Subject: Collaborative arm for machine-tending cells

We supply automation to machine builders, who bolt our equipment onto their own lathes, mills and packing machines. Their workpieces have outgrown our present arms. We need a six-axis collaborative robot arm that carries 12 kg, with the load's centre up to 100 mm in front of the tool face. We expect to take 500 a year.

With the tool pointing straight down, it should reach 1,200 mm from the base axis, at any tool-face height up to 500 mm above the table. Base, shoulder and elbow should turn at 100°/s or more, the wrist at 150°/s, and the tool should return to a point within ±0.05 mm. It works two shifts at up to 40 °C, among coolant splashes (IP54).

People stand next to it, so ISO 10218-1 applies. They teach it by hand, and want to see its state and pause it on the arm itself. It must hold its load when the power fails, and no cable may hang along the arm. A fitter must reach any joint's electronics without taking the arm apart.

The builders' tables have four M8 threads and two 8 mm dowels on one 164 mm circle, in a space 220 mm square. Two people lift the arm into place, so 50 kg is the limit. Our controller gives 48 V DC, 500 W on average and 30 A at most. Tools fit ISO 9409-1-50-4-M6, and plug into an eight-pole M8 socket beside it: 24 V, two inputs, two outputs, one analogue input.

We can pay about €9,500 an arm, without controller.

We understand that you machine, grind and assemble in house, and buy in sheet-metal work, forgings, mouldings, extrusions, castings, heat treatment, coatings and loaded circuit boards.

## Design

## Reach with the tool pointing down

The shoulder axis stands 143 mm above the table. With the tool down, the wrist's first axis is 97 mm above the tool face, and the wrist adds 109 mm outward. Leaving out the tool's 140 mm sideways offset, which only adds reach, the two links must therefore span, at 500 mm height, √((1,200 − 109)² + 454²) = 1,182 mm.

I make them 718 and 598 mm, together 1,316 mm. The elbow is then still bent by about 50° at that point. Links of just 1,182 mm would stand straight there, where a small tool movement needs very fast joints.

## What 12 kg does to each joint

The worst pose is level and stretched. The load's centre is then 1,316 + √(109² + 197²) = 1,541 mm from the shoulder, and 12 × 9.81 × 1.541 = 181 N m. The arm's own weight adds an estimated 140 to 155 N m, so the shoulder holds 320 to 335 N m.

At the elbow the load gives 12 × 9.81 × 0.823 = 97 N m, and the arm an estimated 45 N m. At the first wrist axis the load gives 12 × 9.81 × 0.225 = 26 N m, and the wrist's own weight a few more.

## Motors on the axes, in three sizes

Each joint is a closed module with motor, reducer, brake, encoders and drive board on its own axis. A planetary reducer is cheaper than a strain-wave gear, but one arcminute of backlash is 1,425 × 0.00029 = 0.41 mm at full reach, against the ±0.05 mm asked. So all six joints get strain-wave gears.

One module size would save tooling. But the bought gear, bearing, motor and brake weigh 5.0 kg in the large size and 0.8 kg in the small one. Three large modules in the wrist would add 12.7 kg, and 12.7 × 9.81 × 1.316 = 164 N m at the shoulder, which no longer holds it. I use two large modules, one medium and three small.

- **Base and shoulder:** 4.5 N m × 120 × 0.70 gives about 380 N m; the gear is rated at 382 N m. The peak is 568 N m.
- **Elbow:** 2 N m × 120 × 0.70 gives 168 N m, and I rate it at 150 N m; the gear is rated at 178 N m. A ratio of 100 would give only 140 N m, and the joint needs about 142.
- **Wrist:** 0.52 N m × 100 × 0.70 gives 36 N m, still above what the joint needs. My rating of 40 N m takes an efficiency of 0.77, which has to be measured before release, or the rating lowered.

The large joints turn at 120°/s, which is 20 × 120 = 2,400 rpm at the motor. The elbow's 100°/s is 2,000 rpm, and the wrist's 180°/s is 3,000 rpm.

## One stack, one screw circle, one hole through the middle

A crossed roller bearing carries each output, so one bearing takes thrust, side load and tipping. Bearing, ring gear and front bearing plate sit in one bore of the housing, with 0.005 mm a side, because the gear's mesh depends on their common centre. Sixteen long screws clamp them and the motor casing to an inner ledge. Spacer, plate and casing are turned from 6061, which grows with the aluminium housing.

The motor shaft is hollow 42CrMo4. A steel tube, fixed to the output, runs back through it and carries the wires. It also brings the output's movement to the rear, where both encoder rings lie under one board. The output ring resolves 20 bits, or 1,425 × 2π / 1,048,576 = 0.009 mm at full reach.

Spring-applied brakes sit on the motor shafts. Through the gears they hold 5 × 120 = 600, 2.5 × 120 = 300 and 0.6 × 100 = 60 N m, before friction.

## Cast shells and hidden couplings

Foot, housings, links and elbow bend are A356, gravity die cast. Milled from bar, the upper link alone would start from 26 kg of metal (146 mm across, 575 mm long), too much metal and machine time for an arm at €9,500. Sand cores form the housings' pockets, which widen behind the port, and the links' long bores without taper; steel cores could not be drawn from either. Cast faces that mate carry 1.5 mm for machining.

Axial coupling bolts that a fitter can reach from outside would need flanges wider than the barrels. Instead each spigot sits in a socket, held by radial countersunk screws: sixteen, or twelve in the wrist. At the shoulder's peak each M5 at its output takes 568 / (16 × 0.0625) = 568 N; where the same moment bends the upper link's coupling, the most loaded M5 takes twice that. A dowel lets each coupling fit one way only. Stretched rubber bands cover the screws.

The caps are moulded polycarbonate with 1° of draft. The last one carries the status light and a pause button. The tool flange is turned from 6061, with the standard face, the M8 socket and two teaching buttons.

The foot is 188 mm across, with its bolts in pockets. In the worst direction, along a diagonal, the shoulder's peak torque puts 568 / (2 × 0.082) = 3,460 N on one M8.

## Wires, heat and splashes

Power pair and control cable run through the bores and plug in at each drive board; only the control cable goes on to the tool. Bore and slack loop take the twist of each joint. The brakes have a switched rail apart from the motors' supply, so cutting it closes them whatever the motors do. The base and shoulder boards carry 22 A, and pass their heat through a soft pad and an aluminium block into the motor casing.

At each running gap a rubber lip comes first, a PTFE ring next, and the bearing's own seal last. The caps squeeze a foam gasket from 1.5 to 1 mm, down to moulded stops.

## Building and repairing it

Each module is built and tested on the bench. Rings go in from the mouth over a guide pin; brake, encoders and board follow from the rear. Shims set the motor read head 0.3 mm above its ring. The arm is then coupled upward from the foot, bands are pulled over the screws, buses plugged in and caps closed.

Three screws open a cap and bare the drive board. To reach the gear, the arm is uncoupled there, its wire set is unplugged at both ends, and the output's encoder ring and flange screws are undone; then output flange and tube draw out.

## Check against the brief

Two changes required below are not yet in the model: it lacks the safety-rated two-channel monitor and a second, independent reading of each joint.

- **12 kg, centre 100 mm out:** holding torque is met at the shoulder, with at most 335 of 380 N m, and at the wrist, by the sums above. It isn't shown at the elbow: about 142 of 150 N m leaves 5%, and 45 N m of that is an estimate. The weight beyond the elbow has to be worked out piece by piece; if the margin goes, the joint needs a stronger motor. Heating and the life of the output bearings are to be tested.
- **Reach 1,200 mm:** met, with 1,344 mm at the worst height, 500 mm.
- **Speed:** rated at 120 and 180°/s, but 100°/s at the elbow; to be tested under full load.
- **±0.05 mm:** to be tested.
- **Two shifts at 40 °C:** to be tested, including the life of the twisting wires.
- **IP54:** to be tested. The couplings rely on spigots and bands alone.
- **ISO 10218-1:** missed, for want of the monitor and the second reading; the arm is then to be tested and assessed. There are no hard stops; software limits the travel. It must also keep the wrist off the upper link when the elbow folds. Full turns are counted and stored, not sensed. Because a hand can be crushed there, the arm must not be released before a safety-rated two-channel monitor holds these limits, leaves room for a hand at the fold and limits the force of any contact, which is to be measured. Both read heads of a joint share one bus on its drive board, so one fault can blind both. A second, independent reading of each joint's angle and turns has to be worked out, with the monitor's place, the way it cuts the motors and closes the brakes, and its limits of angle and force.
- **Teaching, status and pause on the arm:** the light and buttons are there; guiding the arm by hand is to be tested.
- **Holding without power:** met by the brake sums; the small drop before they bite is to be tested.
- **No cable along the arm:** met.
- **Access to electronics:** met, behind three screws.
- **Table fit:** met. The gland reaches 98 mm from the axis, inside the 110 mm available; the base cable leaves through that side.
- **Mass:** met, at about 41 kg.
- **48 V, 500 W, 30 A:** the controller must plan all axes within 30 A; average power is to be tested.
- **Tool face and socket:** face, socket and 24 V supply are there; the inputs and outputs are to be tested.
- **Price, at 500 a year:** not costed; bought parts, castings and working hours have to be priced for that number. Three module sizes for six joints, cast shells and moulded caps serve it.

design.py (build123d, millimetres) builds the pieces and their assembly, and ends with product, the parts list, where each made piece names the folder of its shop programs. Its other words: bodies: what moves as one, the first standing still; joins: how the copies of a body hold; joints: a tree, each at 0 in the pose drawn; couples: gears, screws, belts and cables; cables: drawn only; order: each copy with the way it comes from, and how far; show: about six seconds of the product at work; stands: false if it is held, hung or bolted down; mounted: what a wall, door or bench holds; yearly: how many are made in a year; spec: the ratings, loads, sizes and flows of such a product; drives: what moves each axis; tools: tool points with their payload; unit: two parts of one bought reducer or screw. Part 1 of 3:

FILE: design.py
"""Six-axis collaborative arm for 12 kg: three sizes of joint module, two cast links, an elbow bend, a foot and a tool flange."""

import functools
import math
from types import SimpleNamespace

from build123d import *


# ---------------------------------------------------------------- skeleton
UPPER_ARM = 718  # J2 to J3
FOREARM = 598  # J3 to J4
FOOT_H = 49  # table to the shoulder of the foot's spigot
ELBOW_SIDE = 60  # J3's output face to the forearm's axis
ELBOW_OUT = 82  # J3's axis to the forearm's end face
SHOULDER_ANGLE = 103  # upper arm above the horizontal
ELBOW_ANGLE = 112.3  # forearm bent down from the upper arm's line
WRIST_ANGLE = 10.8  # J5 raised from the forearm's line
TOOL_ANGLE = 30  # tool socket turned from J6's port

# ---------------------------------------------------------------- fits and standard sizes
SLIP = 0.02  # a side, off the shaft: pilots
CENTRING = 0.005  # a side: the seats that centre the gear's mesh, its bearings and the encoder rings; housing and casing are warmed to take theirs
BOND = 0.025  # a side: glue line of stators, rotors, cable tubes and link rings
BEARING_GRIP = 0.005  # a side: k5 journals
CAM_GRIP = 0.015  # a side: the wave generator on its ground seat, still tight at the top of an H7 bore
PIN_PLAY = 0.02  # across: between the flanks of the output dowel's slot
PIN_SLOT = 0.4  # that slot is this much longer than wide, along the radius: the pilot centres the flange
KEY_PLAY = 0.2  # across: a coupling's dowel only keys it; the spigot centres it, and the countersunk screws set its angle
STACK_PIN_PLAY = 0.2  # across: that pin only clocks the rings, which the bore centres
BAND_BORE = 0.99  # of the seat: the bands over the coupling screws are moulded small, and stretched
RUN = 0.1  # between turning and standing rings
LEAD = 0.5  # lead-in chamfer
SPIGOT_LEAD = 1  # clears the round in a socket's corner
EDGE = 0.3  # broken edge
STOCK = 1.5  # cast faces that are machined
BOARD_T = 1.6
PITCH = {2: 0.4, 2.5: 0.45, 3: 0.5, 4: 0.7, 5: 0.8, 6: 1, 8: 1.25, 10: 1.5}
CLEARANCE = {2: 2.4, 2.5: 2.9, 3: 3.4, 4: 4.5, 5: 5.5, 6: 6.6, 8: 9, 10: 11}
HEAD = {2.5: 4.5, 3: 5.5, 4: 7, 5: 8.5, 6: 10, 8: 13, 10: 16}  # ISO 4762
KEY = {2.5: 2, 3: 2.5, 4: 3, 5: 4, 6: 5, 8: 6, 10: 8}
SUNK_HEAD = 2.24  # ISO 10642: head across, in diameters
SUNK_KEY = {2: 1.3, 2.5: 1.5, 3: 2, 4: 2.5, 5: 3}
SET_KEY = {2: 0.9, 2.5: 1.3}  # ISO 4026
REAM_STOCK = 0.2
DRILL_POINT = 0.3  # height of a 118 degree point, in diameters

# ---------------------------------------------------------------- common to all joints
CAP_DRAFT = 1
GASKET_T = 1.5  # closed-cell foam, self-adhesive toward the housing
GASKET_GAP = 1  # as squeezed, when the cap stands on its three stops
PORT_WIRE_ANGLE = -25  # where the bus wires rise to the drive board, measured from the port
CONTROL_ANGLE = 50  # from the cable tube's power plug on to its control plug
MOTOR_PLUG_ANGLE = 90
NOTCH_ANGLE = 135  # where the motor's leads leave its casing
BRAKE_PLUG_ANGLE = 17
LAMP_PLUG_ANGLE = 37
READER_ANGLE = 195  # both read heads, away from the phase currents
BRAKE_SCREW_ANGLE = 60  # the standoffs stand between these screws
LEVER_ANGLE = 210  # the brake's hand release, on the low side of the seam
RING_SCREW_ANGLE = 90  # clear of the shaft's flats
SET_SCREW_ANGLES = (180, 270)  # between the standoffs
SADDLE_ANGLE = 90  # where the bus wires are tied to the output flange
GEAR_SCREWS = 16
CUP_SCREWS = 8
END_GAP = 1  # behind the wave generator
RING_GAP = 0.5  # from brake to motor encoder ring, and from that to the output's ring
RIDE_HEIGHT = 0.3  # of a read head over its ring
SHIM_BORE, SHIM_D, SHIM_T = 3, 6, 1  # DIN 988, under the standoffs: chosen from 0.3 to 1.7 in steps of 0.1, to give the motor's read head its ride height
CHIP_H = 1.2  # the output's read head
WASHER_TRAVEL = 0.3  # left in the wave washer, for the growth of shaft and casing
WASHER_PRESS = 0.3  # the wave washer is drawn this far into its seat
LIP_PRESS = 0.5  # and the joint band's lip this far into the housing's mouth
LIP_ROOT, LIP_TIP, LIP_LEAN, LIP_RELIEF = 1, 0.3, 0.8, 0.6  # the lip's thickness at both ends, how far it leans out, and the room that it bends into
SNAP_T, SNAP_W, SNAP_DEPTH, SNAP_PLAY = 1.5, 2.3, 0.5, 0.1  # snap rings SW 30 and SW 40, and their grooves
RING_PILOT = 1  # of the motor encoder ring, in the shaft
SADDLE_H, SADDLE_W, SADDLE_FLOOR, SADDLE_SCREW, SADDLE_SCREW_L = 6.5, 6.5, 2, 2.5, 6
TIE_W, TIE_T, TIE_Z = 2.5, 0.8, 5.5  # TIE_Z: from the saddle's foot to the roof of its tunnel
WIRE_GAP = 0.2  # between the bus wires


def connector_sizes(name, poles, pitch, contact, wide, high, body, pins, plug_wide, nose, grip, grams):
    """A keyed pair whose plug goes in along its wires. body, pins: from the socket's mouth back to its end, and to its solder pins; nose, grip: what enters it, and what stands out with the boot."""
    return SimpleNamespace(name=name, poles=poles, pitch=pitch, contact=contact, wide=wide, high=high, body=body, pins=pins, plug_wide=plug_wide, nose=nose, grip=grip, grams=grams)


XT60 = connector_sizes("power connector XT60, 500 V, 30 A, 60 A peak", 2, 7.2, 3.5, 15.5, 8.4, 18.2, 16.4, 15.5, 7.8, 14, 4)
XT30 = connector_sizes("power connector XT30, 500 V, 15 A, 30 A peak", 2, 5, 2, 11.3, 5.2, 9, 13.1, 10.2, 6, 8, 1)
MR60 = connector_sizes("motor connector MR60, 500 V, 30 A, 60 A peak", 3, 6, 3.5, 20.6, 8.2, 13, 13, 20.6, 7.8, 14, 5)
MR30 = connector_sizes("motor connector MR30, 500 V, 15 A, 30 A peak", 3, 3.5, 2, 13.4, 5.2, 9, 9, 13.4, 6, 8, 1.2)
CONTROL = connector_sizes("latched connector CLIK-Mate 1.5, 100 V, 3 A", 5, 1.5, 0.5, 11.8, 5.7, 7, 7, 9, 4.5, 4, 0.4)
SHROUD = 0.6  # a socket's wall round the plug's nose
PIN_HOLES = {2: 1.9, 3.5: 2.7}  # in the board, by the size of a power contact
# Latched, mated from above; its wires leave sideways, `level` above the board
SIGNAL_PLUG = SimpleNamespace(rating="60 V 2 A", wide=7, deep=5, high=4.2, level=3, pitch=1.5, grams=0.3)
CODES = {"brake": -0.15, "lamp": 0.15, "signal": 0, "button": 0.15}  # place of its coding rib, in widths: only lamp and button share one


def circlip_sizes(shaft, t, groove, groove_w, edge, lug, lug_w, back, gap, hole, grams):
    """DIN 471. edge: of shaft beyond the groove; back: the ring's width opposite its gap."""
    return SimpleNamespace(shaft=shaft, t=t, groove=groove, groove_w=groove_w, edge=edge, lug=lug, lug_w=lug_w, back=back, gap=gap, hole=hole, grams=grams)


def bearing_sizes(bore, outside, wide, grams):
    return SimpleNamespace(bore_r=bore / 2, outer_r=outside / 2, wide=wide, grams=grams)


def module_sizes(name, k):
    """One size of joint: k = 0 for J1 and J2, 1 for J3, 2 for the wrist. Z runs from the output face to the cap, X toward the side port."""
    s = SimpleNamespace(name=name)
    # outside
    s.rim_r = (73, 59, 40)[k]  # bright ring, band and port
    s.barrel_r = (74, 60, 41)[k]
    s.length = (194, 166, 120)[k]  # to the top of the cap
    s.port_z = (94, 81, 63)[k]
    s.port_x = (78, 65, 46)[k]  # shoulder of the port
    s.blend = (3.8, 3.8, 3)[k]  # between barrel and port
    s.seam_z = (167.5, 141, 96.5)[k]  # where the slanted seam of the cap crosses the axis
    s.slant = (6, 6, 12)[k]
    s.ring_w = (7, 7, 4.5)[k]  # bright ring, which ends before the heads of the coupling screws
    s.band_w = (12, 10, 7)[k]  # black band at the output, wide enough to cover the screws' heads
    s.flange_rim = (5.8, 6, 3.6)[k]  # the bright ring at the output stays clear of the countersinks
    s.link_band_w = (15, 15, 13)[k]  # black band on a link
    s.seat_r = (71.5, 57.5, 39)[k]  # under the bands
    # cap
    s.cap_wall = (2.5, 2.5, 2)[k]
    s.cap_round = (7, 7, 4)[k]
    s.dish_r = (60, 47, 31)[k]
    s.dish_h = (2, 2, 1)[k]
    s.cap_screw = (3, 3, 2.5)[k]
    s.cap_screw_lengths = (20, (30, 30, 35)[k])  # on the shallow and on the deep side
    s.cap_screw_r = (68, 53.5, 35)[k]
    s.cap_screw_angle = (0, 0, 180)[k]
    s.cap_sink = (6.5, 6.5, 5)[k]  # the heads seat this far under the top
    s.lug_r = (4.2, 4.2, 3.5)[k]
    s.cap_thread = 10
    # coupling: a spigot in a socket, with a ring of radial screws under the band
    s.spigot_r = (62.5, 50, 33)[k]
    s.spigot_l = (18, 16, 11.2)[k]
    s.spigot_play = (0.035, 0.03, 0.025)[k]  # a side, off the spigot
    s.neck_r = (54.5, 43, 28)[k]  # inside the spigot
    s.joint_screw = (5, 4, 3)[k]
    s.joint_screw_l = (16, 14, 10)[k]
    s.joint_screws = (16, 16, 12)[k]
    s.joint_screw_z = s.ring_w + s.band_w / 2
    s.key_d, s.key_l, s.key_r = (4, 3, 3)[k], (10, 8, 8)[k], (67, 53.75, 36)[k]  # a dowel in the shoulder, so that it fits one way only
    # housing
    s.wall = (5, 4.5, 4)[k]
    s.mouth_z = s.ring_w + s.band_w + 0.5
    s.glide_r = (71, 57.5, 38.3)[k]  # seat of the sliding ring
    s.ledge_t = (12, 10, 6)[k]  # inner flange that the gear is screwed to
    s.window_w, s.window_h = (56, 46, 38)[k], (35, 30, 23)[k]  # wire way from barrel to port
    s.pocket_x = (40, 34, 24)[k]  # floor of the port's two side pockets
    # output flange
    s.socket_z = (18.5, 16.5, 11.5)[k]
    s.web_z = s.socket_z + (8, 7, 4.5)[k]
    s.web_r = (68.9, 55.9, 36.7)[k]
    s.socket_round, s.web_round = (1.5, 1.5, 1.2)[k], 0.7  # on both sides of the neck between socket and web
    s.flange_screw = (6, 5, 4)[k]
    s.flange_screw_l = (20, 16, 12)[k]
    s.flange_screws = (12, 12, 8)[k]
    s.flange_screw_r = (38, 30, 18.8)[k]
    s.dowel_d, s.dowel_l = (6, 5, 3)[k], (16, 14, 8)[k]
    s.pilot_r, s.pilot_l = (16, 14, 8)[k], (5, 4, 3)[k]
    # crossed roller bearing, which its maker drills to suit the gear
    s.gear_r = (67.5, 55, 35)[k]  # one bore centres bearing, ring gear and bearing plate
    s.roller_r = (48.5, 39, 25)[k]
    s.roller_d = (6, 5, 3)[k]
    s.outer_z = s.web_z + (1, 1, 0.5)[k]
    s.spacer_z = s.web_z + (15, 13, 10)[k]
    # strain wave gear, with the ring gear and cup of the CSG-2A component sets
    s.gear_size, s.ratio = (40, 32, 20)[k], (120, 120, 100)[k]
    s.teeth_r = s.gear_size * 2.54 / 2
    s.spacer_r = (53, 43, 26.5)[k]
    s.cup_wall = (0.8, 0.7, 0.5)[k]
    s.boss_r, s.boss_t = (32, 26, 16)[k], (8, 6.5, 3.8)[k]
    s.boss_z = s.spacer_z - 1
    s.cup_screw = (10, 8, 5)[k]
    s.cup_screw_l = (25, 20, 14)[k]
    s.cup_screw_r = s.boss_r - HEAD[s.cup_screw] / 2
    s.clamp_z, s.clamp_t, s.clamp_round = s.boss_z + s.boss_t, (4, 3, 2.5)[k], (1.5, 1.2, 0.8)[k]  # the ring under the screws' heads
    s.ring_z = s.boss_z + (34, 28, 21.5)[k]
    s.plate_z = s.ring_z + (17, 14, 7.5)[k]
    s.gear_screw = (6, 5, 3)[k]
    s.gear_screw_l = (75, 60, 45)[k]
    s.gear_screw_r = (60, 50, 31)[k]
    s.gear_screw_z = s.outer_z + (6.5, 7, 3.5)[k]
    s.stack_pin_d, s.stack_pin_l = (5, 4, 3)[k], (80, 60, 40)[k]  # stands in the ledge, and guides each ring onto the screws' holes
    s.gear_torque = (382, 178, 52)[k]  # rated, N m
    s.rated, s.peak, s.speed = (380, 150, 40)[k], (568, 333, 82)[k], (120, 100, 180)[k]  # N m, N m, degrees a second
    # O-rings on the faces round the gear's grease
    s.cord, s.groove_w, s.groove_depth = (1.5, 1.5, 0.8)[k], (1.984, 1.984, 1.191)[k], (1.15, 1.15, 0.6)[k]
    s.stack_o_ring, s.flange_o_ring = (108, 89, 55)[k], (62, 49, 30)[k]  # their bores
    # motor cartridge
    s.casing_z = s.plate_z + (5, 4, 3)[k]
    s.ledge_z = s.casing_z + (4, 3, 2.5)[k]
    s.step_h = (2, 1.5, 1.2)[k]  # the plate's pilot in the casing
    s.stator_r, s.stack = (50, 40, 26)[k], (28, 22, 16)[k]
    s.casing_r = (52.5, 42.5, 28)[k]
    s.stator_rim = (1.8, 1.5, 1)[k]  # shoulder that the stack seats on
    s.winding_h = (6, 5.5, 4)[k]
    s.gap_r, s.rotor_bore_r = (37.5, 30, 18.5)[k], (22, 20, 11.5)[k]
    s.slots, s.poles = (24, 18, 18)[k], (28, 20, 16)[k]
    s.motor_torque = (4.5, 2, 0.52)[k]
    s.front = bearing_sizes(17, 26, 5, 8) if k == 2 else bearing_sizes(30, 42, 7, 24)  # 6803, 6806: floats on the wave washer
    s.rear = bearing_sizes(30, 37, 4, 7) if k == 2 else bearing_sizes(40, 52, 7, 33)  # 6706, 6808: held both ways, against the wave generator's thrust
    s.seal_r, s.seal_w = (18.5, 18.5, 11.5)[k], (4, 4, 3)[k]
    s.hub_r = (24, 24, 15.5)[k]
    s.lip_t, s.lip_r = (1.5, 1.5, 1)[k], (24.3, 24.3, 17.3)[k]  # lip_r: of casing and brake, on each side of the rear bearing's outer ring
    s.washer_t = (0.5, 0.5, 0.3)[k]
    s.washer_z = s.plate_z + s.lip_t + s.seal_w
    s.front_z = s.washer_z + s.washer_t + WASHER_TRAVEL
    s.stack_z = s.front_z + s.front.wide + 0.5
    s.bottom_z = s.stack_z + s.stack + s.winding_h + (1, 1, 0.6)[k]
    s.brake_z = s.bottom_z + (6, 5.5, 4)[k]
    s.rear_z = s.bottom_z + s.lip_t
    s.snap_z, s.snap_land = s.rear_z + s.rear.wide, (3.2, 3.2, 2.5)[k]  # snap_land: of shaft beyond the ring's groove
    s.notch_d, s.notch_depth = (15.875, 15.875, 11.113)[k], (4, 4, 3)[k]  # for the motor's leads
    # hollow shaft and cable tube
    s.shaft_bore_r = (11.5, 11.5, 6.5)[k]
    s.nose_r, s.flats = (14, 14, 8)[k], (26.4, 26.4, 14.8)[k]
    s.clip = circlip_sizes(16, 1, 15.2, 1.1, 1.5, 3.7, 3.4, 2.2, 3.3, 1.7, 0.76) if k == 2 else circlip_sizes(28, 1.5, 26.6, 1.6, 2.5, 4.7, 4, 3.2, 4.2, 2, 2.7)
    s.clip_room_r = (19.2, 19.2, 12)[k]  # in the wave generator's hub, for the opened circlip
    s.cam_z = s.plate_z - END_GAP  # the wave generator lies between this shoulder and the circlip
    s.clip_z = s.cam_z - (13.5, 10, 6)[k]
    s.nose_z = s.clip_z - s.clip.t - s.clip.edge
    s.tail_r, s.tail_flats = (19.5, 19.5, 14.5)[k], (37, 37, 27.4)[k]
    s.shoulder_r, s.rotor_collar_r, s.rear_shoulder_r = (16.5, 16.5, 9.6)[k], (23.5, 22.5, 13)[k], (21.8, 21.8, 16)[k]
    s.tube_r, s.tube_bore_r = (11, 11, 6)[k], (9, 9, 4.5)[k]
    s.tube_seat_r, s.collar_r, s.collar_t = (11.4, 11.4, 6.4)[k], (12.5, 12.5, 7.2)[k], (2, 2, 1.5)[k]
    s.tube_seal_r, s.tube_seal_w = (20, 20, 12.5)[k], (7, 7, 5)[k]
    s.tube_seal_z = s.nose_z - LEAD - s.tube_seal_w
    s.steady = bearing_sizes(12, 18, 4, 3) if k == 2 else bearing_sizes(20, 27, 4, 6)  # 6701, 6704: carries the tube's end, in the shaft's tail
    # brake, encoders and board
    s.brake_r, s.disc_r = (42, 40, 27)[k], (31, 31, 20)[k]
    s.brake_end = s.brake_z + (20, 15, 10)[k]
    s.brake_torque, s.brake_watts = (5, 2.5, 0.6)[k], (15, 12, 8)[k]
    s.disc_z, s.disc_l = s.brake_end - (8.5, 7, 4.8)[k], (5.5, 4.4, 2.8)[k]
    s.lever_r, s.lever_w, s.lever_t = (56, 52, 35)[k], (8, 8, 6)[k], (2, 2, 1.5)[k]
    s.board_screw_l = (6, 6, 5)[k]
    s.small_screw, s.brake_screw_l = (3, 3, 2.5)[k], (25, 20, 14)[k]
    s.post_r, s.post_h, s.post_flats = (35, 35, 23.5)[k], (8, 8, 7)[k], (5.5, 5.5, 5)[k]
    s.board_z = s.brake_end + SHIM_T + s.post_h
    s.shaft_end = s.brake_end + RING_GAP
    s.steady_z = s.shaft_end - RING_PILOT - s.steady.wide
    s.motor_track_z, s.output_track_z = s.shaft_end + (2.5, 2.5, 2)[k], s.board_z - CHIP_H - RIDE_HEIGHT  # the faces of the encoder rings
    s.motor_track_r, s.output_track_r, s.track_w = (24, 24, 17)[k], (15, 15, 9.9)[k], (8, 8, 5)[k]
    s.ring_screw, s.ring_screw_r = (2.5, 2.5, 2)[k], (16.5, 16.5, 11.7)[k]
    s.ring_screw_l, s.ring_thread, s.set_screw_l = (8, 8, 6)[k], (7, 7, 5)[k], (6, 6, 4)[k]
    s.board_r, s.board_hole_r = (46, 46, 30)[k], (10, 10, 6)[k]
    s.ear_r, s.ears = (63, 52, 35)[k], [(72, 169), (222, 288)] if k == 2 else [(68, 104)]  # from angle to angle, where the board is wider
    s.plug, s.motor_plug = (XT60, XT60, XT30)[k], (MR60, MR30, MR30)[k]
    s.tube_plug_angle, s.tube_plug_r, s.tube_control_r = (180, 180, 160)[k], (11, 11, 8)[k], (17, 17, 13)[k]  # the radii: where the wires leave the plugs
    s.port_plug_at, s.port_control_at = ((8, -20), (16, -8.2)) if k == 2 else ((16, -26), (24, -11))  # the sockets' mouths
    s.motor_plug_r, s.signal_plug_r = (57.5, 47, 32)[k], (39, 39, 26)[k]
    s.wire_r = (60.5, 51.5, 33.5)[k]  # where the wires run down beside the motor
    s.loop_r = (38, 30, 22)[k]  # their slack loop in the coupling
    s.grams = {"cup": (260, 140, 38)[k], "ring gear": (700, 400, 100)[k], "cam": (560, 290, 55)[k], "inner ring": (690, 380, 118)[k], "outer ring": (640, 360, 124)[k], "stack": (750, 385, 130)[k],
               "windings": (235, 120, 35)[k], "rotor": (580, 240, 70)[k], "brake": (570, 340, 100)[k], "disc": (35, 30, 8)[k], "lever": (4, 3, 1.5)[k], "motor ring": (40, 40, 16)[k],
               "output ring": (25, 25, 9)[k], "washer": (1, 1, 0.25)[k], "snap ring": (3.3, 3.3, 2.5)[k], "tube seal": (11, 11, 3.5)[k]}
    s.bus_d, s.phase_d = (3, 2.3, 2.3)[k], (2.4, 2.2, 1.4)[k]  # bus_d: of the wires through the cable tube
    return s


LARGE, MEDIUM, SMALL = module_sizes("Shoulder", 0), module_sizes("Elbow", 1), module_sizes("Wrist", 2)

# The coupling between elbow bend and forearm
BEND = SimpleNamespace(name="Forearm", rim_r=46.5, ring_w=7, link_band_w=14, seat_r=45, spigot_r=39, spigot_l=24, spigot_play=0.025, neck_r=31, joint_screw=5, joint_screw_l=14, joint_screws=16,
                       joint_screw_z=14, key_d=3, key_l=8, key_r=42)

# ---------------------------------------------------------------- heat sink of J1 and J2, from the transistors to the motor casing
FET_W, FET_L, FET_ROW, FET_SHIFT = 6, 7.2, 25.5, 4.5  # the room of one of the six, and the middle of their row
SINK_BACK, SINK_CLEAR = 51, 0.7  # its outer face; its gap round brake and encoder ring
SINK_SCREW_R, SINK_SCREW_ANGLES, SINK_SCREW_L, SINK_RECESS = 46.2, (68, 100), 30, 2.3
PAD_W, PAD_T, PAD_GAP = 9, 3.5, 2.5  # the soft pad follows the board, on its thinnest shims and on its thickest

# ---------------------------------------------------------------- links
UPPER_L = UPPER_ARM - LARGE.port_x - MEDIUM.port_x
UPPER_R = 59
UPPER_FLARE = 70
UPPER_WALL = 5.5
FORE_L = FOREARM - ELBOW_OUT - SMALL.port_x
FORE_R = 39.5
FORE_FLARE = 66
FORE_WALL = 5
LINK_LAND, LINK_BLEND = 3, 8  # straight, next to a band; and the round from there into the flare
ELBOW_WALL, ELBOW_SHOULDER = 5, 8
ELBOW_FULLNESS = 0.75  # 1 would be a quarter ellipse

# ---------------------------------------------------------------- foot
FOOT_R = 94
FOOT_FLANGE = 24
FOOT_DRAFT = 2
FOOT_FLOOR = 6
LOBE_W, LOBE_H = 34, 19
LOBE_ROUND, LOBE_BLEND, FOOT_BLEND = 1.5, 2.5, 2  # a lobe's ridges, its blend into the neck, and the blend round each bolt pocket's floor
BOLT_R, BOLT, BOLT_SINK_D, BOLT_SINK = 82, 8, 15, 9  # four M8 into the table
PLATE_W, PLATE_H, PLATE_Y = 38, 45, 84  # flat boss for the rating label, opposite the cable entry
FOOT_DOWEL_D, FOOT_DOWEL_DEPTH = 8, 10
ENTRY_H, ENTRY_Y = 48, 77  # cable entry boss, set back so that the upper link passes the gland
GLAND_Z, GLAND_D, GLAND_PITCH, GLAND_THREAD, GLAND_H, GLAND_FLATS = 35.5, 16, 1.5, 6, 21, 18
GLAND_SPOT_D, GLAND_BORE_L = 22, 30
CABLE_D = 9

# ---------------------------------------------------------------- tool flange: ISO 9409-1-50-4-M6
TOOL_R = 40.5
TOOL_BODY, TOOL_L = 27, 34
TOOL_BOSS_D = 63
TOOL_PCD, TOOL_SCREW, TOOL_THREAD = 50, 6, 8
TOOL_RECESS_D, TOOL_RECESS, TOOL_PIN_D, TOOL_PIN_DEPTH = 31.5, 6, 6, 7
TOOL_LEDGE, TOOL_POCKET_R, TOOL_POCKET = 4, 20, 23
TOOL_BOARD_R, TOOL_BOARD_SCREW_R, TOOL_BOARD_THREAD, TOOL_SIDE_PLUG_R = 27, 23.5, 5, 9
TOOL_PLUG_Y = -8
TOOL_SIDE_Z = -14  # socket and buttons
TOOL_SPOT_D, TOOL_SPOT_R = 15, 38.5  # their spot faces
SOCKET_THREAD, BUTTON_THREAD, FINE_PITCH, SIDE_THREAD_L = 10, 12, 0.75, 10
BUTTON_ANGLE = 145  # each side of the socket

# ---------------------------------------------------------------- lamp cap of J6
LAMP_TOP = SMALL.length + 1.5  # higher than the plain caps, so that the LED ring clears the plugs
LAMP_H, LAMP_R = 4, 27  # light ring: height and inner radius
LAMP_WALL = 1.8
LED_R, LED_HOLE, LEDS, LED_BOARD_T = 29, 3.2, 6, 0.8
PAUSE_D, PAUSE_H, PAUSE_HOLE, PAUSE_HOLE_X = 26, 2, 3, 8

UP = (Align.CENTER, Align.CENTER, Align.MIN)
DOWN = (Align.CENTER, Align.CENTER, Align.MAX)
FLIP = Rot(180, 0, 0)


# ================================================================ shared features
def tan(degrees):
    return math.tan(math.radians(degrees))


def polar(r, degrees, z=0):
    return Vector(r * math.cos(math.radians(degrees)), r * math.sin(math.radians(degrees)), z)


def half_section(*corners):
    """The sketch that a round piece is revolved from. A corner is (r, z), (r, z, chamfer) or (r, z, 0, radius)."""
    with BuildSketch(Plane.XZ) as section:
        with BuildLine():
            Polyline(*[corner[:2] for corner in corners], close=True)
        make_face()
        for r, z, *edge in corners:
            if edge:
                vertex = section.vertices().sort_by_distance((r, z, 0))[0]
                chamfer(vertex, edge[0]) if edge[0] else fillet(vertex, edge[1])
    return section.sketch


def ring_section(inner, outer, low, high, edge=0):
    return half_section(*[(r, z, edge) if edge else (r, z) for r, z in ((inner, low), (outer, low), (outer, high), (inner, high))])


def revolved(section):
    with BuildPart() as piece:
        revolve(section, Axis.Z)
    return piece.part


def circle_of(r, count, z=0, start=0):
    """Places on a bolt circle."""
    return [Location(polar(r, start + 360 * i / count, z)) for i in range(count)]


def flipped(places):
    return [place * FLIP for place in places]


def half_step(count):
    return 180 / count


def radial(r, degrees, z):
    """A place on a cylinder, its Z pointing outward."""
    return Plane(polar(r, degrees, z), x_dir=(0, 0, 1), z_dir=polar(1, degrees)).location


def joint_screw_places(c, r):
    return [radial(r, half_step(c.joint_screws) + 360 * i / c.joint_screws, c.joint_screw_z) for i in range(c.joint_screws)]


def drilled_depth(d, thread):
    return thread + 3 * PITCH[d]


def blind_thread(d, thread, above=0):
    """What tap drill and tap take out, from z = 0 down."""
    core, depth = d - PITCH[d], drilled_depth(d, thread)
    return revolved(half_section((0, above), (d / 2, above), (d / 2, -thread), (core / 2, -thread), (core / 2, -depth), (0, -depth - DRILL_POINT * core)))


def blind_pin_hole(d, depth):
    """What drill and reamer take out, from z = 0 down."""
    core = d - REAM_STOCK
    return revolved(half_section((0, 0), (d / 2, 0), (d / 2, -depth), (core / 2, -depth), (core / 2, -depth - 1), (0, -depth - 1 - DRILL_POINT * core)))


def spigot_fit(c):
    return c.spigot_r - c.spigot_play


def spigot_corners(c):
    """Up the outside of a coupling spigot and over its end."""
    return [(spigot_fit(c), 0), (spigot_fit(c), c.spigot_l, SPIGOT_LEAD), (c.neck_r, c.spigot_l, LEAD)]


def key_place(c):
    """The coupling's dowel, midway between two screws."""
    return Location(polar(c.key_r, 360 / c.joint_screws))


def key_depth(c):
    return c.key_l / 2 + LEAD


def key_hole(c, play):
    """What the jig takes out, from z = 0 down: the dowel's seat is drilled and reamed, a hole with play only drilled."""
    r, drill = (c.key_d + play) / 2, c.key_d + play if play else c.key_d - REAM_STOCK
    return revolved(half_section((0, 0), (r, 0), (r, -key_depth(c)), (0, -key_depth(c) - DRILL_POINT * drill)))


def tap_spigot(c, place):
    with Locations([place * hole for hole in joint_screw_places(c, c.spigot_r + 1)]):
        Hole(c.joint_screw / 2, c.spigot_r - c.neck_r + 2)


def countersink_socket(c, place):
    hole, head = CLEARANCE[c.joint_screw] / 2, SUNK_HEAD * c.joint_screw / 2
    with Locations([place * spot for spot in joint_screw_places(c, c.seat_r)]):
        Cylinder(hole, c.seat_r - c.spigot_r + 1, align=DOWN, mode=Mode.SUBTRACT)
        with Locations((0, 0, LEAD)):
            Cone(hole / 2, head + LEAD, head + LEAD - hole / 2, align=DOWN, mode=Mode.SUBTRACT)


def gear_screw_places(s, z):
    return circle_of(s.gear_screw_r, GEAR_SCREWS, z, half_step(GEAR_SCREWS))


def stack_pin_place(s, z):
    return Location(polar(s.gear_screw_r, 0, z))


def drill_for_gear_screws(s):
    """Their holes, and the stack pin's."""
    with Locations(gear_screw_places(s, s.ledge_z)):
        Hole(CLEARANCE[s.gear_screw] / 2, s.ledge_z)
    with Locations(stack_pin_place(s, s.ledge_z)):
        Hole((s.stack_pin_d + STACK_PIN_PLAY) / 2, s.ledge_z)


def groove_radius(s, bore):
    return (bore + s.cord) / 2


def groove_section(s, bore, z, into):
    """An O-ring's groove in the face at z; `into` is +1 or -1 along the axis."""
    r = groove_radius(s, bore)
    return ring_section(r - s.groove_w / 2, r + s.groove_w / 2, *sorted((z, z + into * s.groove_depth)))


def in_groove(s, z, into):
    return Pos(0, 0, z + into * (s.groove_depth - s.cord / 2))


def port(s):
    """The side port's shoulder, Z pointing out of the housing."""
    return Plane((s.port_x, 0, s.port_z), x_dir=(0, 0, 1), z_dir=(1, 0, 0)).location


def seam(s, lift=0):
    """The slanted face between housing and cap."""
    return Location((0, 0, s.seam_z), (0, -s.slant, 0)) * Pos(0, 0, lift)


def cap_screw_spots(s):
    """Where the three cap screws pass the seam."""
    spots = [polar(s.cap_screw_r, s.cap_screw_angle + 120 * i) for i in range(3)]
    return [Vector(p.X, p.Y, s.seam_z + p.X * tan(s.slant)) for p in spots]


# ================================================================ joint housing
def housing_skin(s, beyond=0):
    """Barrel and port with the blend between them, from the mouth to the seam; `beyond` lengthens both."""
    with BuildPart() as skin:
        Cylinder(s.barrel_r, s.length, rotation=(0, 0, 180), align=UP)
        with Locations(port(s) * Pos(0, 0, -s.port_x)):
            Cylinder(s.rim_r, s.port_x + s.spigot_l + beyond, align=UP)
        fillet([e for e in skin.edges() if e.geom_type not in (GeomType.LINE, GeomType.CIRCLE)], s.blend)
        split(bisect_by=Plane.XY.offset(s.mouth_z - beyond), keep=Keep.TOP)
        split(bisect_by=Plane(seam(s, beyond)), keep=Keep.BOTTOM)
    return skin.part


def window_level(s, share):
    """A height in the wire window, from its sill at 0 to its head at 1."""
    return s.ledge_z + s.ledge_t + 3.5 + share * s.window_h


def housing_room(s):
    """The inside as cast: gear bore, ledge, motor room with the cap's lugs, the port's pockets and the wire window."""
    inner, rough, throat = s.barrel_r - s.wall, s.gear_r - STOCK, s.casing_r + LEAD - STOCK
    with BuildPart() as pockets:
        with Locations(port(s) * Pos(0, 0, -s.wall - 1)):
            Cylinder(s.rim_r - s.wall, s.port_x - s.wall - 1 - s.pocket_x, align=DOWN)
        Box(2 * s.port_x, s.barrel_r, s.length, align=UP, mode=Mode.SUBTRACT)
        with Locations(port(s) * Pos(0, 0, s.spigot_l + 2 * STOCK)):
            Cylinder(s.neck_r, s.port_x + s.spigot_l, align=DOWN)
        Cylinder(s.barrel_r, s.length, rotation=(0, 0, 180), align=UP, mode=Mode.SUBTRACT)
    with BuildPart() as room:
        revolve(half_section((0, s.mouth_z - 2 * STOCK), (rough, s.mouth_z - 2 * STOCK), (rough, s.ledge_z - STOCK, 0, 2), (throat, s.ledge_z - STOCK), (throat, s.ledge_z + s.ledge_t),
                             (inner, s.ledge_z + s.ledge_t, 0, 2.5), (inner, s.length), (0, s.length)), Axis.Z)
        for spot in cap_screw_spots(s):
            low, out = spot.Z - drilled_depth(s.cap_screw, s.cap_thread) - 4, Vector(spot.X, spot.Y, 0).normalized()
            with BuildSketch(Plane((spot.X, spot.Y, low), x_dir=out, z_dir=(0, 0, 1))):
                SlotCenterPoint((2 * s.lug_r, 0), (4 * s.lug_r, 0), 2 * s.lug_r)
            extrude(amount=s.length, mode=Mode.SUBTRACT)
        with BuildSketch(Plane.YZ.offset(s.pocket_x)):
            with Locations((0, window_level(s, 0.5))):
                RectangleRounded(s.window_w, s.window_h, s.window_h / 3)
            with Locations((0, s.port_z)):
                Circle(s.neck_r - 1, mode=Mode.INTERSECT)
        extrude(amount=s.port_x - s.pocket_x)
        add(pockets.part)
    return room.part


def mouth_edge_corners(s):
    """The mouth is flat out to this broken edge: the joint band's lip runs on it."""
    return [(s.barrel_r - EDGE, s.mouth_z), (s.barrel_r + EDGE, s.mouth_z + 2 * EDGE)]


def gear_bore_corners(s):
    """Down the housing's machined bores, from the mouth."""
    ledge_r = s.casing_r + LEAD
    return [(s.glide_r + EDGE, s.mouth_z), (s.glide_r, s.mouth_z + EDGE), (s.glide_r, s.outer_z), (s.gear_r + CENTRING + LEAD, s.outer_z), (s.gear_r + CENTRING, s.outer_z + LEAD),
            (s.gear_r + CENTRING, s.ledge_z), (ledge_r + LEAD, s.ledge_z), (ledge_r, s.ledge_z + LEAD), (ledge_r, s.ledge_z + s.ledge_t + 1)]


def spigot_waste(c):
    """What the lathe takes off round a spigot."""
    far, end, fit = c.rim_r + 4, c.spigot_l + 6, spigot_fit(c)
    return revolved(half_section((far, 0), (fit, 0), (fit, c.spigot_l - SPIGOT_LEAD), (fit - SPIGOT_LEAD, c.spigot_l), (0, c.spigot_l), (0, end), (far, end)))


def housing(s):
    skin, room, waste, thread = housing_skin(s), housing_room(s), spigot_waste(s), blind_thread(s.cap_screw, s.cap_thread, 1)
    edge, key = mouth_edge_corners(s), key_hole(s, 0)
    with BuildPart() as body:
        add(skin)
        revolve(half_section(*edge, (s.port_x + 1, edge[-1][1]), (s.port_x + 1, s.mouth_z)), Axis.Z, mode=Mode.SUBTRACT)
        add(room, mode=Mode.SUBTRACT)
        bores = gear_bore_corners(s)
        revolve(half_section((0, s.mouth_z), *bores, (0, bores[-1][1])), Axis.Z, mode=Mode.SUBTRACT)
        with Locations(port(s)):
            add(waste, mode=Mode.SUBTRACT)
        with Locations(gear_screw_places(s, s.ledge_z)):
            Cylinder(s.gear_screw / 2, s.ledge_t + 4, align=UP, mode=Mode.SUBTRACT)
        with Locations(stack_pin_place(s, s.ledge_z)):
            Cylinder(s.stack_pin_d / 2, s.ledge_t + 2, align=UP, mode=Mode.SUBTRACT)
        tap_spigot(s, port(s))
        with Locations(port(s) * key_place(s)):
            add(key, mode=Mode.SUBTRACT)
        with Locations(*cap_screw_spots(s)):
            add(thread, mode=Mode.SUBTRACT)
    return body.part


# ================================================================ caps
def cap_radius(s, z):
    return s.barrel_r - (z - s.seam_z) * tan(CAP_DRAFT)


def cap_low(s):
    return s.seam_z - s.barrel_r * tan(s.slant) - 4


def cap_top(s, lamp):
    return LAMP_TOP if lamp else s.length


def cap_outside(s, lamp=False):
    """The cap as a solid, running past the seam: a rounded bead round a sunk face, or a step for the light ring."""
    low, top = cap_low(s), cap_top(s, lamp)
    if lamp:
        deck, step = top - s.dish_h, top - LAMP_H
        crown = [(cap_radius(s, step), step), (LAMP_R - 0.1, step), (LAMP_R - 0.2, deck, 0, 0.6), (0, deck)]
    else:
        crown = [(cap_radius(s, top), top, 0, s.cap_round), (s.dish_r + 2 * s.dish_h, top, 0, 2 * s.dish_h + 2), (s.dish_r, top - s.dish_h, 0, 2 * s.dish_h), (0, top - s.dish_h)]
    return revolved(half_section((0, low), (cap_radius(s, low), low), *crown))


def cap_inside(s, lamp=False):
    """The room in the cap, less its three screw bosses."""
    low, w = cap_low(s) - 1, s.cap_wall
    top = LAMP_TOP - LAMP_H - LAMP_WALL if lamp else s.length - w
    if lamp:
        deck = LAMP_TOP - s.dish_h - LAMP_WALL
        crown = [(cap_radius(s, top) - w, top, 0, 1), (LAMP_R - w, top), (LAMP_R - w - 0.1, deck, 0, 0.6), (0, deck)]
    else:
        crown = [(cap_radius(s, top) - w, top, 0, s.cap_round - w), (s.dish_r + 2 * s.dish_h + 0.6, top), (s.dish_r + 0.6, top - s.dish_h), (0, top - s.dish_h)]
    with BuildPart() as room:
        revolve(half_section((0, low), (cap_radius(s, low) - w, low), *crown), Axis.Z)
        for spot in cap_screw_spots(s):
            with BuildSketch(Plane((spot.X, spot.Y, s.length), x_dir=Vector(spot.X, spot.Y, 0), z_dir=(0, 0, -1))):
                SlotCenterPoint((s.lug_r, 0), (2 * s.lug_r, 0), 2 * s.lug_r + 0.6)
            extrude(amount=s.length - low + 1, taper=0.8 * CAP_DRAFT, mode=Mode.SUBTRACT)
    return room.part


def cap_seat(s):
    """Where the heads of the cap's screws bear."""
    return s.length - s.cap_sink


def cap_hole_corners(s):
    """Up a screw's drafted hole, to its seat."""
    seat, low, hole = cap_seat(s), cap_low(s), CLEARANCE[s.cap_screw] / 2
    return [(0, low), (hole + (seat - low) * tan(0.6 * CAP_DRAFT), low), (hole, seat)]


def cap_holes(s, lamp=False):
    """The screw holes with their recesses, and the lamp cap's windows."""
    above, recess = cap_top(s, lamp) + 1, HEAD[s.cap_screw] / 2 + 0.25
    pin = revolved(half_section(*cap_hole_corners(s), (recess, cap_seat(s)), (recess + 0.1, above), (0, above)))
    with BuildPart() as holes:
        with Locations(*[(spot.X, spot.Y, 0) for spot in cap_screw_spots(s)]):
            add(pin)
        if lamp:
            with Locations(circle_of(LED_R, LEDS, above, half_step(LEDS))):
                Cylinder(LED_HOLE / 2, 1 + LAMP_H + LAMP_WALL, align=DOWN)
            with Locations((PAUSE_HOLE_X, 0, above)):
                Cylinder(PAUSE_HOLE / 2, 1 + s.dish_h + LAMP_WALL, align=DOWN)
    return holes.part


def notch_radius(s):
    """The gasket passes inside each screw, so that the screw's hole lies outside the seal."""
    return CLEARANCE[s.cap_screw] / 2 + 0.35


def cap_stops(s):
    """A pad on the rim beside each screw stands on the housing and sets the gasket's squeeze"""
    start = s.cap_screw_r + notch_radius(s) + 0.2
    with BuildPart() as pads:
        with BuildSketch(Plane.XY.offset(cap_low(s))):
            with PolarLocations(start, 3, s.cap_screw_angle):
                RectangleRounded(s.barrel_r - 0.4 - start, 2 * notch_radius(s) - 0.4, 0.5, align=(Align.MIN, Align.CENTER))
        extrude(amount=s.length - cap_low(s))
        split(bisect_by=Plane(seam(s)), keep=Keep.TOP)
        split(bisect_by=Plane(seam(s, GASKET_GAP + 1)), keep=Keep.BOTTOM)
    return pads.part


def cap(s, lamp=False):
    outside, inside, holes, stops = cap_outside(s, lamp), cap_inside(s, lamp), cap_holes(s, lamp), cap_stops(s)
    with BuildPart() as shell:
        add(outside)
        add(inside, mode=Mode.SUBTRACT)
        add(holes, mode=Mode.SUBTRACT)
        split(bisect_by=Plane(seam(s, GASKET_GAP)), keep=Keep.TOP)
        add(stops)
    return shell.part


def gasket(s):
    """Flat, in the plane of the seam, with a notched ear at each screw."""
    stretch, outer, inner = 1 / math.cos(math.radians(s.slant)), s.barrel_r - 0.2, s.barrel_r - s.wall
    screws, ear = [(spot.X * stretch, spot.Y) for spot in cap_screw_spots(s)], notch_radius(s) + 3.1
    with BuildPart() as seal:
        with BuildSketch() as flat:
            Ellipse(outer * stretch, outer)
            Ellipse(inner * stretch, inner, mode=Mode.SUBTRACT)
            with Locations(*screws):
                Circle(ear)
            fillet([v for v in flat.vertices() if any(abs(math.dist((v.X, v.Y), screw) - ear) < 0.1 for screw in screws) and abs(v.Y) > 1], 1.5)
            for x, y in screws:
                SlotCenterPoint((1.2 * x, 1.2 * y), (x, y), 2 * notch_radius(s), mode=Mode.SUBTRACT)
        extrude(amount=GASKET_T)
    return seal.part


def make_light_ring():
    s, low = SMALL, LAMP_TOP - LAMP_H
    with BuildPart() as lens:
        revolve(half_section((LAMP_R, low), (cap_radius(s, low), low), (cap_radius(s, LAMP_TOP), LAMP_TOP, 0, 2.5), (LAMP_R + 0.2, LAMP_TOP, 0, 1)), Axis.Z)
        with Locations(*[(spot.X, spot.Y, low) for spot in cap_screw_spots(s)]):
            Cone(HEAD[s.cap_screw] / 2 + 0.35, HEAD[s.cap_screw] / 2 + 0.25, LAMP_H, align=UP, mode=Mode.SUBTRACT)
    return lens.part


# ================================================================ turned pieces of a joint, but for the flange's rim
def dowel_place(s, z):
    return Location(polar(s.flange_screw_r, 0, z))


def flange_screw_places(s, z):
    return circle_of(s.flange_screw_r, s.flange_screws, z, half_step(s.flange_screws))


def saddle_place(s):
    """On the floor of the flange's socket, Z pointing away from it and X outward."""
    return Location(polar(s.loop_r, SADDLE_ANGLE, s.socket_z), (0, 0, SADDLE_ANGLE)) * FLIP


def flange_section(s):
    skirt, pilot = s.mouth_z - 0.5, s.web_z + s.pilot_l
    return half_section((s.spigot_r, 0, LEAD), (s.rim_r, 0, EDGE), (s.rim_r, s.flange_rim), (s.seat_r, s.flange_rim), (s.seat_r, skirt, EDGE), (s.web_r, skirt, 0, s.web_round), (s.web_r, s.web_z, LEAD),
                        (s.pilot_r - SLIP, s.web_z), (s.pilot_r - SLIP, pilot, EDGE), (s.tube_seat_r, pilot), (s.tube_seat_r, s.socket_z, EDGE), (s.spigot_r, s.socket_z, 0, s.socket_round))


def output_flange(s):
    web, key = s.web_z - s.socket_z, key_hole(s, KEY_PLAY)
    with BuildPart() as flange:
        revolve(flange_section(s), Axis.Z)
        revolve(groove_section(s, s.flange_o_ring, s.web_z, -1), Axis.Z, mode=Mode.SUBTRACT)
        with Locations(flange_screw_places(s, s.web_z)):
            Hole(CLEARANCE[s.flange_screw] / 2, web)
        with BuildSketch(dowel_place(s, s.web_z)):
            SlotCenterToCenter(PIN_SLOT, s.dowel_d + PIN_PLAY)
        extrude(amount=-web, mode=Mode.SUBTRACT)
        with Locations(saddle_place(s)):
            Hole(SADDLE_SCREW / 2, web)
        with Locations(key_place(s) * FLIP):
            add(key, mode=Mode.SUBTRACT)
        countersink_socket(s, Location())
    return flange.part


def glide_section(s):
    """Floats in the running gap as a labyrinth, between the joint band's lip and the roller bearing's own seals."""
    bore, outer = s.web_r + RUN / 2, s.glide_r - RUN
    return half_section((bore, s.mouth_z), (outer, s.mouth_z), (outer, s.outer_z, EDGE), (bore, s.outer_z, EDGE))


def clamp_section(s):
    """No wider than the cup's boss, and rounded toward the diaphragm."""
    bore, top = s.tube_r + 1.5, s.clamp_z + s.clamp_t
    return half_section((bore, s.clamp_z, EDGE), (s.boss_r, s.clamp_z, 0, s.clamp_round), (s.boss_r, top), (bore, top))


def clamp_ring(s):
    with BuildPart() as ring:
        revolve(clamp_section(s), Axis.Z)
        with Locations(cup_screw_places(s, s.clamp_z + s.clamp_t)):
            Hole(CLEARANCE[s.cup_screw] / 2, s.clamp_t)
    return ring.part


def spacer_section(s):
    outer = s.gear_r - RUN
    return half_section((s.spacer_r, s.spacer_z, EDGE / 1.5), (outer, s.spacer_z, LEAD), (outer, s.ring_z, LEAD), (s.spacer_r, s.ring_z, EDGE / 1.5))


def stack_grooves(s):
    """The faces that hold the stack's O-rings, and the way into each: both of the spacer, and the bearing plate's."""
    return [(s.spacer_z, 1), (s.ring_z, -1), (s.plate_z, 1)]


def gear_spacer(s):
    with BuildPart() as spacer:
        revolve(spacer_section(s), Axis.Z)
        for face in stack_grooves(s)[:2]:
            revolve(groove_section(s, s.stack_o_ring, *face), Axis.Z, mode=Mode.SUBTRACT)
        drill_for_gear_screws(s)
    return spacer.part


def plate_top(s):
    return s.front_z + s.front.wide - 0.5


def plate_section(s):
    top, step, pilot = plate_top(s), s.casing_z + s.step_h, s.stator_r + BOND - CENTRING
    lip_r, seal_z, seat = s.front.bore_r + 1, s.plate_z + s.lip_t, s.front.outer_r + CENTRING
    return half_section((lip_r, s.plate_z), (s.gear_r, s.plate_z, LEAD), (s.gear_r, s.casing_z, LEAD), (pilot, s.casing_z), (pilot, step, EDGE), (s.hub_r, step), (s.hub_r, top, LEAD),
                        (seat, top, EDGE), (seat, s.washer_z), (s.seal_r, s.washer_z, EDGE), (s.seal_r, seal_z), (lip_r, seal_z))


def bearing_plate(s):
    with BuildPart() as plate:
        revolve(plate_section(s), Axis.Z)
        revolve(groove_section(s, s.stack_o_ring, *stack_grooves(s)[2]), Axis.Z, mode=Mode.SUBTRACT)
        drill_for_gear_screws(s)
    return plate.part


def casing_section(s):
    """Centred by the bearing plate's pilot, so its rim stays clear of the housing. The rear bearing stands out of it, into the brake."""
    bore, rim, shoulder, seat = s.stator_r + BOND, s.gear_r - RUN, s.stack_z + s.stack, s.rear.outer_r + CENTRING
    return half_section((bore, s.casing_z, EDGE), (rim, s.casing_z, EDGE), (rim, s.ledge_z, LEAD), (s.casing_r, s.ledge_z), (s.casing_r, s.brake_z, LEAD), (seat, s.brake_z, EDGE),
                        (seat, s.rear_z), (s.lip_r, s.rear_z), (s.lip_r, s.bottom_z), (s.stator_r - s.stator_rim, s.bottom_z), (s.stator_r - s.stator_rim, shoulder), (bore, shoulder))


def notch_place(s):
    """The floor of the notch that the motor's leads leave by."""
    return polar(s.stator_r - s.notch_depth + s.notch_d / 2, NOTCH_ANGLE, s.stack_z + s.stack + 1)


def brake_screw_places(s, z):
    return circle_of(s.post_r, 3, z, BRAKE_SCREW_ANGLE)

def sink_screw_places(z):
    return [Location(polar(SINK_SCREW_R, angle, z)) for angle in SINK_SCREW_ANGLES]


def casing_thread_places(s):
    return brake_screw_places(s, s.brake_z) + sink_screw_places(s.brake_z) * (s is LARGE)


def motor_casing(s):
    with BuildPart() as casing:
        revolve(casing_section(s), Axis.Z)
        drill_for_gear_screws(s)
        with Locations(casing_thread_places(s)):
            Hole(s.small_screw / 2, s.brake_z - s.bottom_z)
        with Locations(notch_place(s)):
            Cylinder(s.notch_d / 2, s.brake_z - notch_place(s).Z, align=UP, mode=Mode.SUBTRACT)
    return casing.part


def shaft_flats(s):
    """From where to where the shaft has two flats, and their width across: under the wave generator, and under the brake disc."""
    return [(s.nose_z, s.cam_z, s.flats - 2 * BOND), (s.snap_z + SNAP_T + s.snap_land, s.shaft_end, s.tail_flats - 2 * BOND)]


def shaft_fits(s):
    """The ground radii: under wave generator, front bearing, rotor, rear bearing and brake disc."""
    return s.nose_r + CAM_GRIP, s.front.bore_r + BEARING_GRIP, s.rotor_bore_r - BOND, s.rear.bore_r + BEARING_GRIP, s.tail_r - BOND


def shaft_section(s):
    (front, cam, _), (land, end, _) = shaft_flats(s)
    nose, journal, seat, rear, tail = shaft_fits(s)
    inner, rotor_end, steady = s.front_z + s.front.wide, s.stack_z + s.stack, s.steady.outer_r + CENTRING
    return half_section((s.shaft_bore_r, front), (nose, front, EDGE), (nose, cam), (journal, cam, EDGE / 2), (journal, inner), (s.shoulder_r, inner), (s.shoulder_r, s.stack_z),
                        (seat, s.stack_z, LEAD), (seat, rotor_end), (s.rotor_collar_r, rotor_end), (s.rotor_collar_r, rotor_end + 2), (s.rear_shoulder_r, rotor_end + 2),
                        (s.rear_shoulder_r, s.rear_z), (rear, s.rear_z), (rear, land, EDGE / 1.5), (tail, land), (tail, end, EDGE), (steady, end, EDGE), (steady, s.steady_z),
                        (outer_ring_bore(s.steady), s.steady_z), (outer_ring_bore(s.steady), s.steady_z - LEAD), (s.shaft_bore_r, s.steady_z - LEAD))


def snap_groove(s):
    """Its floor's radius, and from where to where."""
    return s.rear.bore_r - SNAP_DEPTH, s.snap_z - SNAP_PLAY, s.snap_z + SNAP_T


def clip_groove(s):
    """Likewise for the circlip ahead of the wave generator, which takes the cup's pull on it."""
    return s.clip.groove / 2, s.clip_z - s.clip.t, s.clip_z - s.clip.t + s.clip.groove_w


def ring_screw_places(s, z):
    return circle_of(s.ring_screw_r, 3, z, RING_SCREW_ANGLE)


def motor_shaft(s):
    thread = blind_thread(s.ring_screw, s.ring_thread)
    with BuildPart() as shaft:
        revolve(shaft_section(s), Axis.Z)
        for floor, *walls in (clip_groove(s), snap_groove(s)):
            revolve(ring_section(floor, s.rear_shoulder_r, *walls), Axis.Z, mode=Mode.SUBTRACT)
        for low, high, across in shaft_flats(s):
            with Locations((0, 0, low)):
                with PolarLocations(across / 2, 2):
                    Box(across, across, high - low, align=(Align.MIN, Align.CENTER, Align.MIN), mode=Mode.SUBTRACT)
        with Locations(ring_screw_places(s, s.shaft_end)):
            add(thread, mode=Mode.SUBTRACT)
    return shaft.part


def tube_fits(s):
    """The ground radii: in the flange, under the lip seal, and in the bearing and encoder ring."""
    return s.tube_seat_r - BOND, s.tube_r - CENTRING, s.steady.bore_r - CENTRING


def tube_section(s):
    """Both mouths are rounded for the wires. Its end slides in its bearing, so that it draws out with the flange."""
    (seat, track, end), front, step, top = tube_fits(s), s.socket_z - s.collar_t, s.steady_z - 1, s.output_track_z
    slim = [(track, step - 3 * (track - end)), (end, step)] * (track > end)
    return half_section((s.tube_bore_r, front, 0, s.collar_t - 0.3), (s.collar_r, front, EDGE), (s.collar_r, s.socket_z), (seat, s.socket_z), (seat, s.web_z + s.pilot_l - 1), (track, s.web_z + s.pilot_l),
                        *slim, (end, top, EDGE), (s.tube_bore_r, top, 0, LEAD))


def sink_top():
    return LARGE.board_z - PAD_GAP


def sink_shelf():
    """The underside of its shelf."""
    return LARGE.motor_track_z + SINK_CLEAR


def make_heat_sink():
    s, front = LARGE, FET_ROW - FET_L / 2
    with BuildPart() as sink:
        with Locations((FET_SHIFT, front, s.brake_z)):
            Box(6 * FET_W, SINK_BACK - front, sink_top() - s.brake_z, align=(Align.CENTER, Align.MIN, Align.MIN))
        with Locations((0, 0, sink_shelf())):
            Cylinder(s.brake_r + SINK_CLEAR, s.length, align=DOWN, mode=Mode.SUBTRACT)
        with Locations(sink_screw_places(sink_top())):
            CounterBoreHole(CLEARANCE[s.small_screw] / 2, HEAD[s.small_screw] / 2 + 0.25, SINK_RECESS)
    return sink.part


def make_gap_pad():
    with BuildPart() as pad:
        with Locations((FET_SHIFT, FET_ROW - FET_L / 2, sink_top())):
            Box(6 * FET_W, PAD_W, PAD_T, align=(Align.CENTER, Align.MIN, Align.MIN))
    return pad.part


def band_bore(c):
    return math.floor(10 * BAND_BORE * c.seat_r) / 10


def band(c, low, high, *lip):
    """Seals the coupling screws' holes. Drawn as moulded; stretched on its seat it stands up to 0.8 higher"""
    return revolved(half_section((band_bore(c), low), (c.rim_r, low), (c.rim_r, high), *(lip or [(band_bore(c), high)])))


def joint_band(s):
    """Its greased lip closes the running gap against splashes. It rises from the bore, so that with the band stretched on its seat it runs on the middle of the housing's mouth."""
    bore, high, tip = band_bore(s), s.ring_w + s.band_w, s.mouth_z + LIP_PRESS
    return band(s, s.flange_rim, high - LIP_RELIEF, (bore + LIP_ROOT, high - LIP_RELIEF), (bore + LIP_LEAN + LIP_TIP, tip), (bore + LIP_LEAN, tip), (bore, high))


def link_band(c):
    return band(c, c.ring_w, c.ring_w + c.link_band_w)


def trim_section(c):
    return half_section((c.seat_r + BOND, 0), (c.rim_r, 0, EDGE), (c.rim_r, c.ring_w), (c.seat_r + BOND, c.ring_w))


def board_screw_places(s, z):
    return circle_of(s.post_r, 3, z)


def board_blank(s):
    """Round, with an ear for the motor's socket; the wrist's is wider between the cap's bosses too."""
    with BuildPart() as board:
        with BuildSketch() as flat:
            for first, last in s.ears:
                with BuildLine():
                    ear = CenterArc((0, 0), s.ear_r, first, last - first)
                    Polyline(ear @ 1, (0, 0), ear @ 0)
                make_face()
            Circle(s.board_r)
            fillet([v for v in flat.vertices() if abs(v.Y) > 1], 1.5)
            Circle(s.board_hole_r, mode=Mode.SUBTRACT)
            with PolarLocations(s.post_r, 3):
                Circle(s.small_screw / 2 + 0.1, mode=Mode.SUBTRACT)
        extrude(amount=BOARD_T)
    return board.part


def drive_board(s):
    """With the plated holes of its power and motor sockets."""
    with BuildPart() as board:
        add(board_blank(s))
        for p, place in ((s.plug, tube_plug_place(s)), (s.plug, port_plug_place(s)), (s.motor_plug, motor_plug_place(s))):
            with Locations(*[tuple((place * Pos(-p.pins, y)).position)[:2] for y, _ in pole_places(p)]):
                Hole(PIN_HOLES[p.contact] / 2)
    return board.part


# ================================================================ links
def link_section(low, high, length, waist, flare, beyond=0):
    """A link's outside as cast: the coupling's diameter at each end, a hollow flare at the foot, and the waist."""
    start, end = low.ring_w + low.link_band_w + LINK_LAND, length - high.ring_w - high.link_band_w - LINK_LAND
    with BuildSketch(Plane.XZ) as section:
        with BuildLine():
            Polyline((low.rim_r, start), (low.rim_r, -beyond), (0, -beyond), (0, length + beyond), (high.rim_r, length + beyond), (high.rim_r, end))
            if high.rim_r > waist:
                TangentArc((waist, end - flare), (high.rim_r, end), tangent=(0, 1))
                end -= flare
            Line((waist, end), (waist, start + flare))
            TangentArc((waist, start + flare), (low.rim_r, start), tangent=(0, -1))
        make_face()
        fillet(section.vertices().sort_by_distance((low.rim_r, start, 0))[0], LINK_BLEND)
    return section.sketch


def link_room(low, high, length, waist, flare, wall):
    """A link's inside as cast."""
    bore, foot, head = waist - wall, low.spigot_r - STOCK, high.spigot_r - STOCK
    first, last = low.ring_w + low.link_band_w, length - high.ring_w - high.link_band_w
    return revolved(half_section((0, -2 * STOCK), (foot, -2 * STOCK), (foot, first + wall, 0, 20), (bore, first + 0.7 * flare, 0, 20), (bore, last - 4 * wall, 0, 20), (head, last, 0, 6),
                                 (head, length + 2 * STOCK), (0, length + 2 * STOCK)))


def socket_corners(c):
    """Down the bore of a link's socket, from its end face."""
    return [(c.spigot_r + LEAD, 0), (c.spigot_r, LEAD), (c.spigot_r, c.spigot_l + 1), (c.spigot_r - STOCK - 0.5, c.spigot_l + 3)]


def band_seat_corners(c):
    """Down the seat of ring and band on a link, from its end face."""
    return [(c.seat_r - EDGE, 0), (c.seat_r, EDGE), (c.seat_r, c.ring_w + c.link_band_w)]


def link_end(length):
    return Pos(0, 0, length) * FLIP


def link(low, high, length, waist, flare, wall):
    room = link_room(low, high, length, waist, flare, wall)
    ends = [(c, place, key_place(c) * FLIP * key_hole(c, KEY_PLAY), revolved(half_section((0, 0), *socket_corners(c), (0, c.spigot_l + 3))),
             revolved(half_section(*band_seat_corners(c), (c.rim_r + 1, c.ring_w + c.link_band_w), (c.rim_r + 1, 0)))) for c, place in ((low, Location()), (high, link_end(length)))]
    with BuildPart() as tube:
        revolve(link_section(low, high, length, waist, flare), Axis.Z)
        add(room, mode=Mode.SUBTRACT)
        for c, place, key, socket, band_seat in ends:
            with Locations(place):
                add([socket, band_seat, key], mode=Mode.SUBTRACT)
            countersink_socket(c, place)
    return tube.part


UPPER_LINK = (LARGE, MEDIUM, UPPER_L, UPPER_R, UPPER_FLARE, UPPER_WALL)
FORE_LINK = (BEND, SMALL, FORE_L, FORE_R, FORE_FLARE, FORE_WALL)


def make_upper_link():
    return link(*UPPER_LINK)


def make_forearm():
    return link(*FORE_LINK)


ELBOW_PORT = Plane((ELBOW_OUT, 0, -ELBOW_SIDE), x_dir=(0, 0, -1), z_dir=(1, 0, 0)).location


def elbow_loft(wall=0):
    """The bend from J3's output face round to the forearm, through sections that fan about its inner corner."""
    big, small, sections = MEDIUM.rim_r, BEND.rim_r, []
    for angle in (0, 4, 11, 21, 33, 45, 57, 69, 79, 86, 90):
        cos, sin = abs(math.cos(math.radians(angle))), math.sin(math.radians(angle))
        full = ((cos ** (2 / ELBOW_FULLNESS) + sin ** (2 / ELBOW_FULLNESS))) ** (-ELBOW_FULLNESS / 2)
        back = Vector(ELBOW_OUT - (ELBOW_OUT + big) * cos * full, 0, -(ELBOW_SIDE + small) * sin * full)
        throat = Vector(ELBOW_OUT - (ELBOW_OUT - big) * cos, 0, -(ELBOW_SIDE - small) * sin)
        across = (throat - back).normalized()
        with BuildSketch(Plane((back + throat) / 2, x_dir=across, z_dir=Vector(0, 1, 0).cross(across))) as section:
            Ellipse((throat - back).length / 2 - wall, small + (big - small) * (1 - sin**4) - wall - 0.001)
        sections.append(section.sketch)
    with BuildPart() as bend:
        loft(sections)
    return bend.part


def elbow_room():
    """The bend's inside as cast, with the necks of its two spigots."""
    inside = elbow_loft(ELBOW_WALL)
    with BuildPart() as room:
        add(inside)
        split(bisect_by=Plane.XY.offset(-ELBOW_SHOULDER), keep=Keep.BOTTOM)
        split(bisect_by=Plane.YZ.offset(ELBOW_OUT - ELBOW_SHOULDER), keep=Keep.BOTTOM)
        for c, place in ((MEDIUM, Location()), (BEND, ELBOW_PORT)):
            with Locations(place * Pos(0, 0, -ELBOW_SHOULDER - 2)):
                Cylinder(c.neck_r, ELBOW_SHOULDER + 2 + c.spigot_l + 2 * STOCK, align=UP)
    return room.part


def make_elbow_bend():
    outside, room = elbow_loft(), elbow_room()
    spigots = [(c, place, revolved(half_section((0, 0), *spigot_corners(c)[:2], (0, c.spigot_l))), key_hole(c, 0)) for c, place in ((MEDIUM, Location()), (BEND, ELBOW_PORT))]
    with BuildPart() as bend:
        add(outside)
        for c, place, spigot, _ in spigots:
            with Locations(place):
                add(spigot)
        add(room, mode=Mode.SUBTRACT)
        for c, place, _, key in spigots:
            tap_spigot(c, place)
            with Locations(place * key_place(c)):
                add(key, mode=Mode.SUBTRACT)
    return bend.part


# ================================================================ foot
FOOT_TOP = Pos(0, 0, FOOT_H)
GLAND_PLACE = radial(ENTRY_Y, 270, GLAND_Z)


def off_axis(edge):
    middle = edge.position_at(0.5)
    return math.hypot(middle.X, middle.Y)
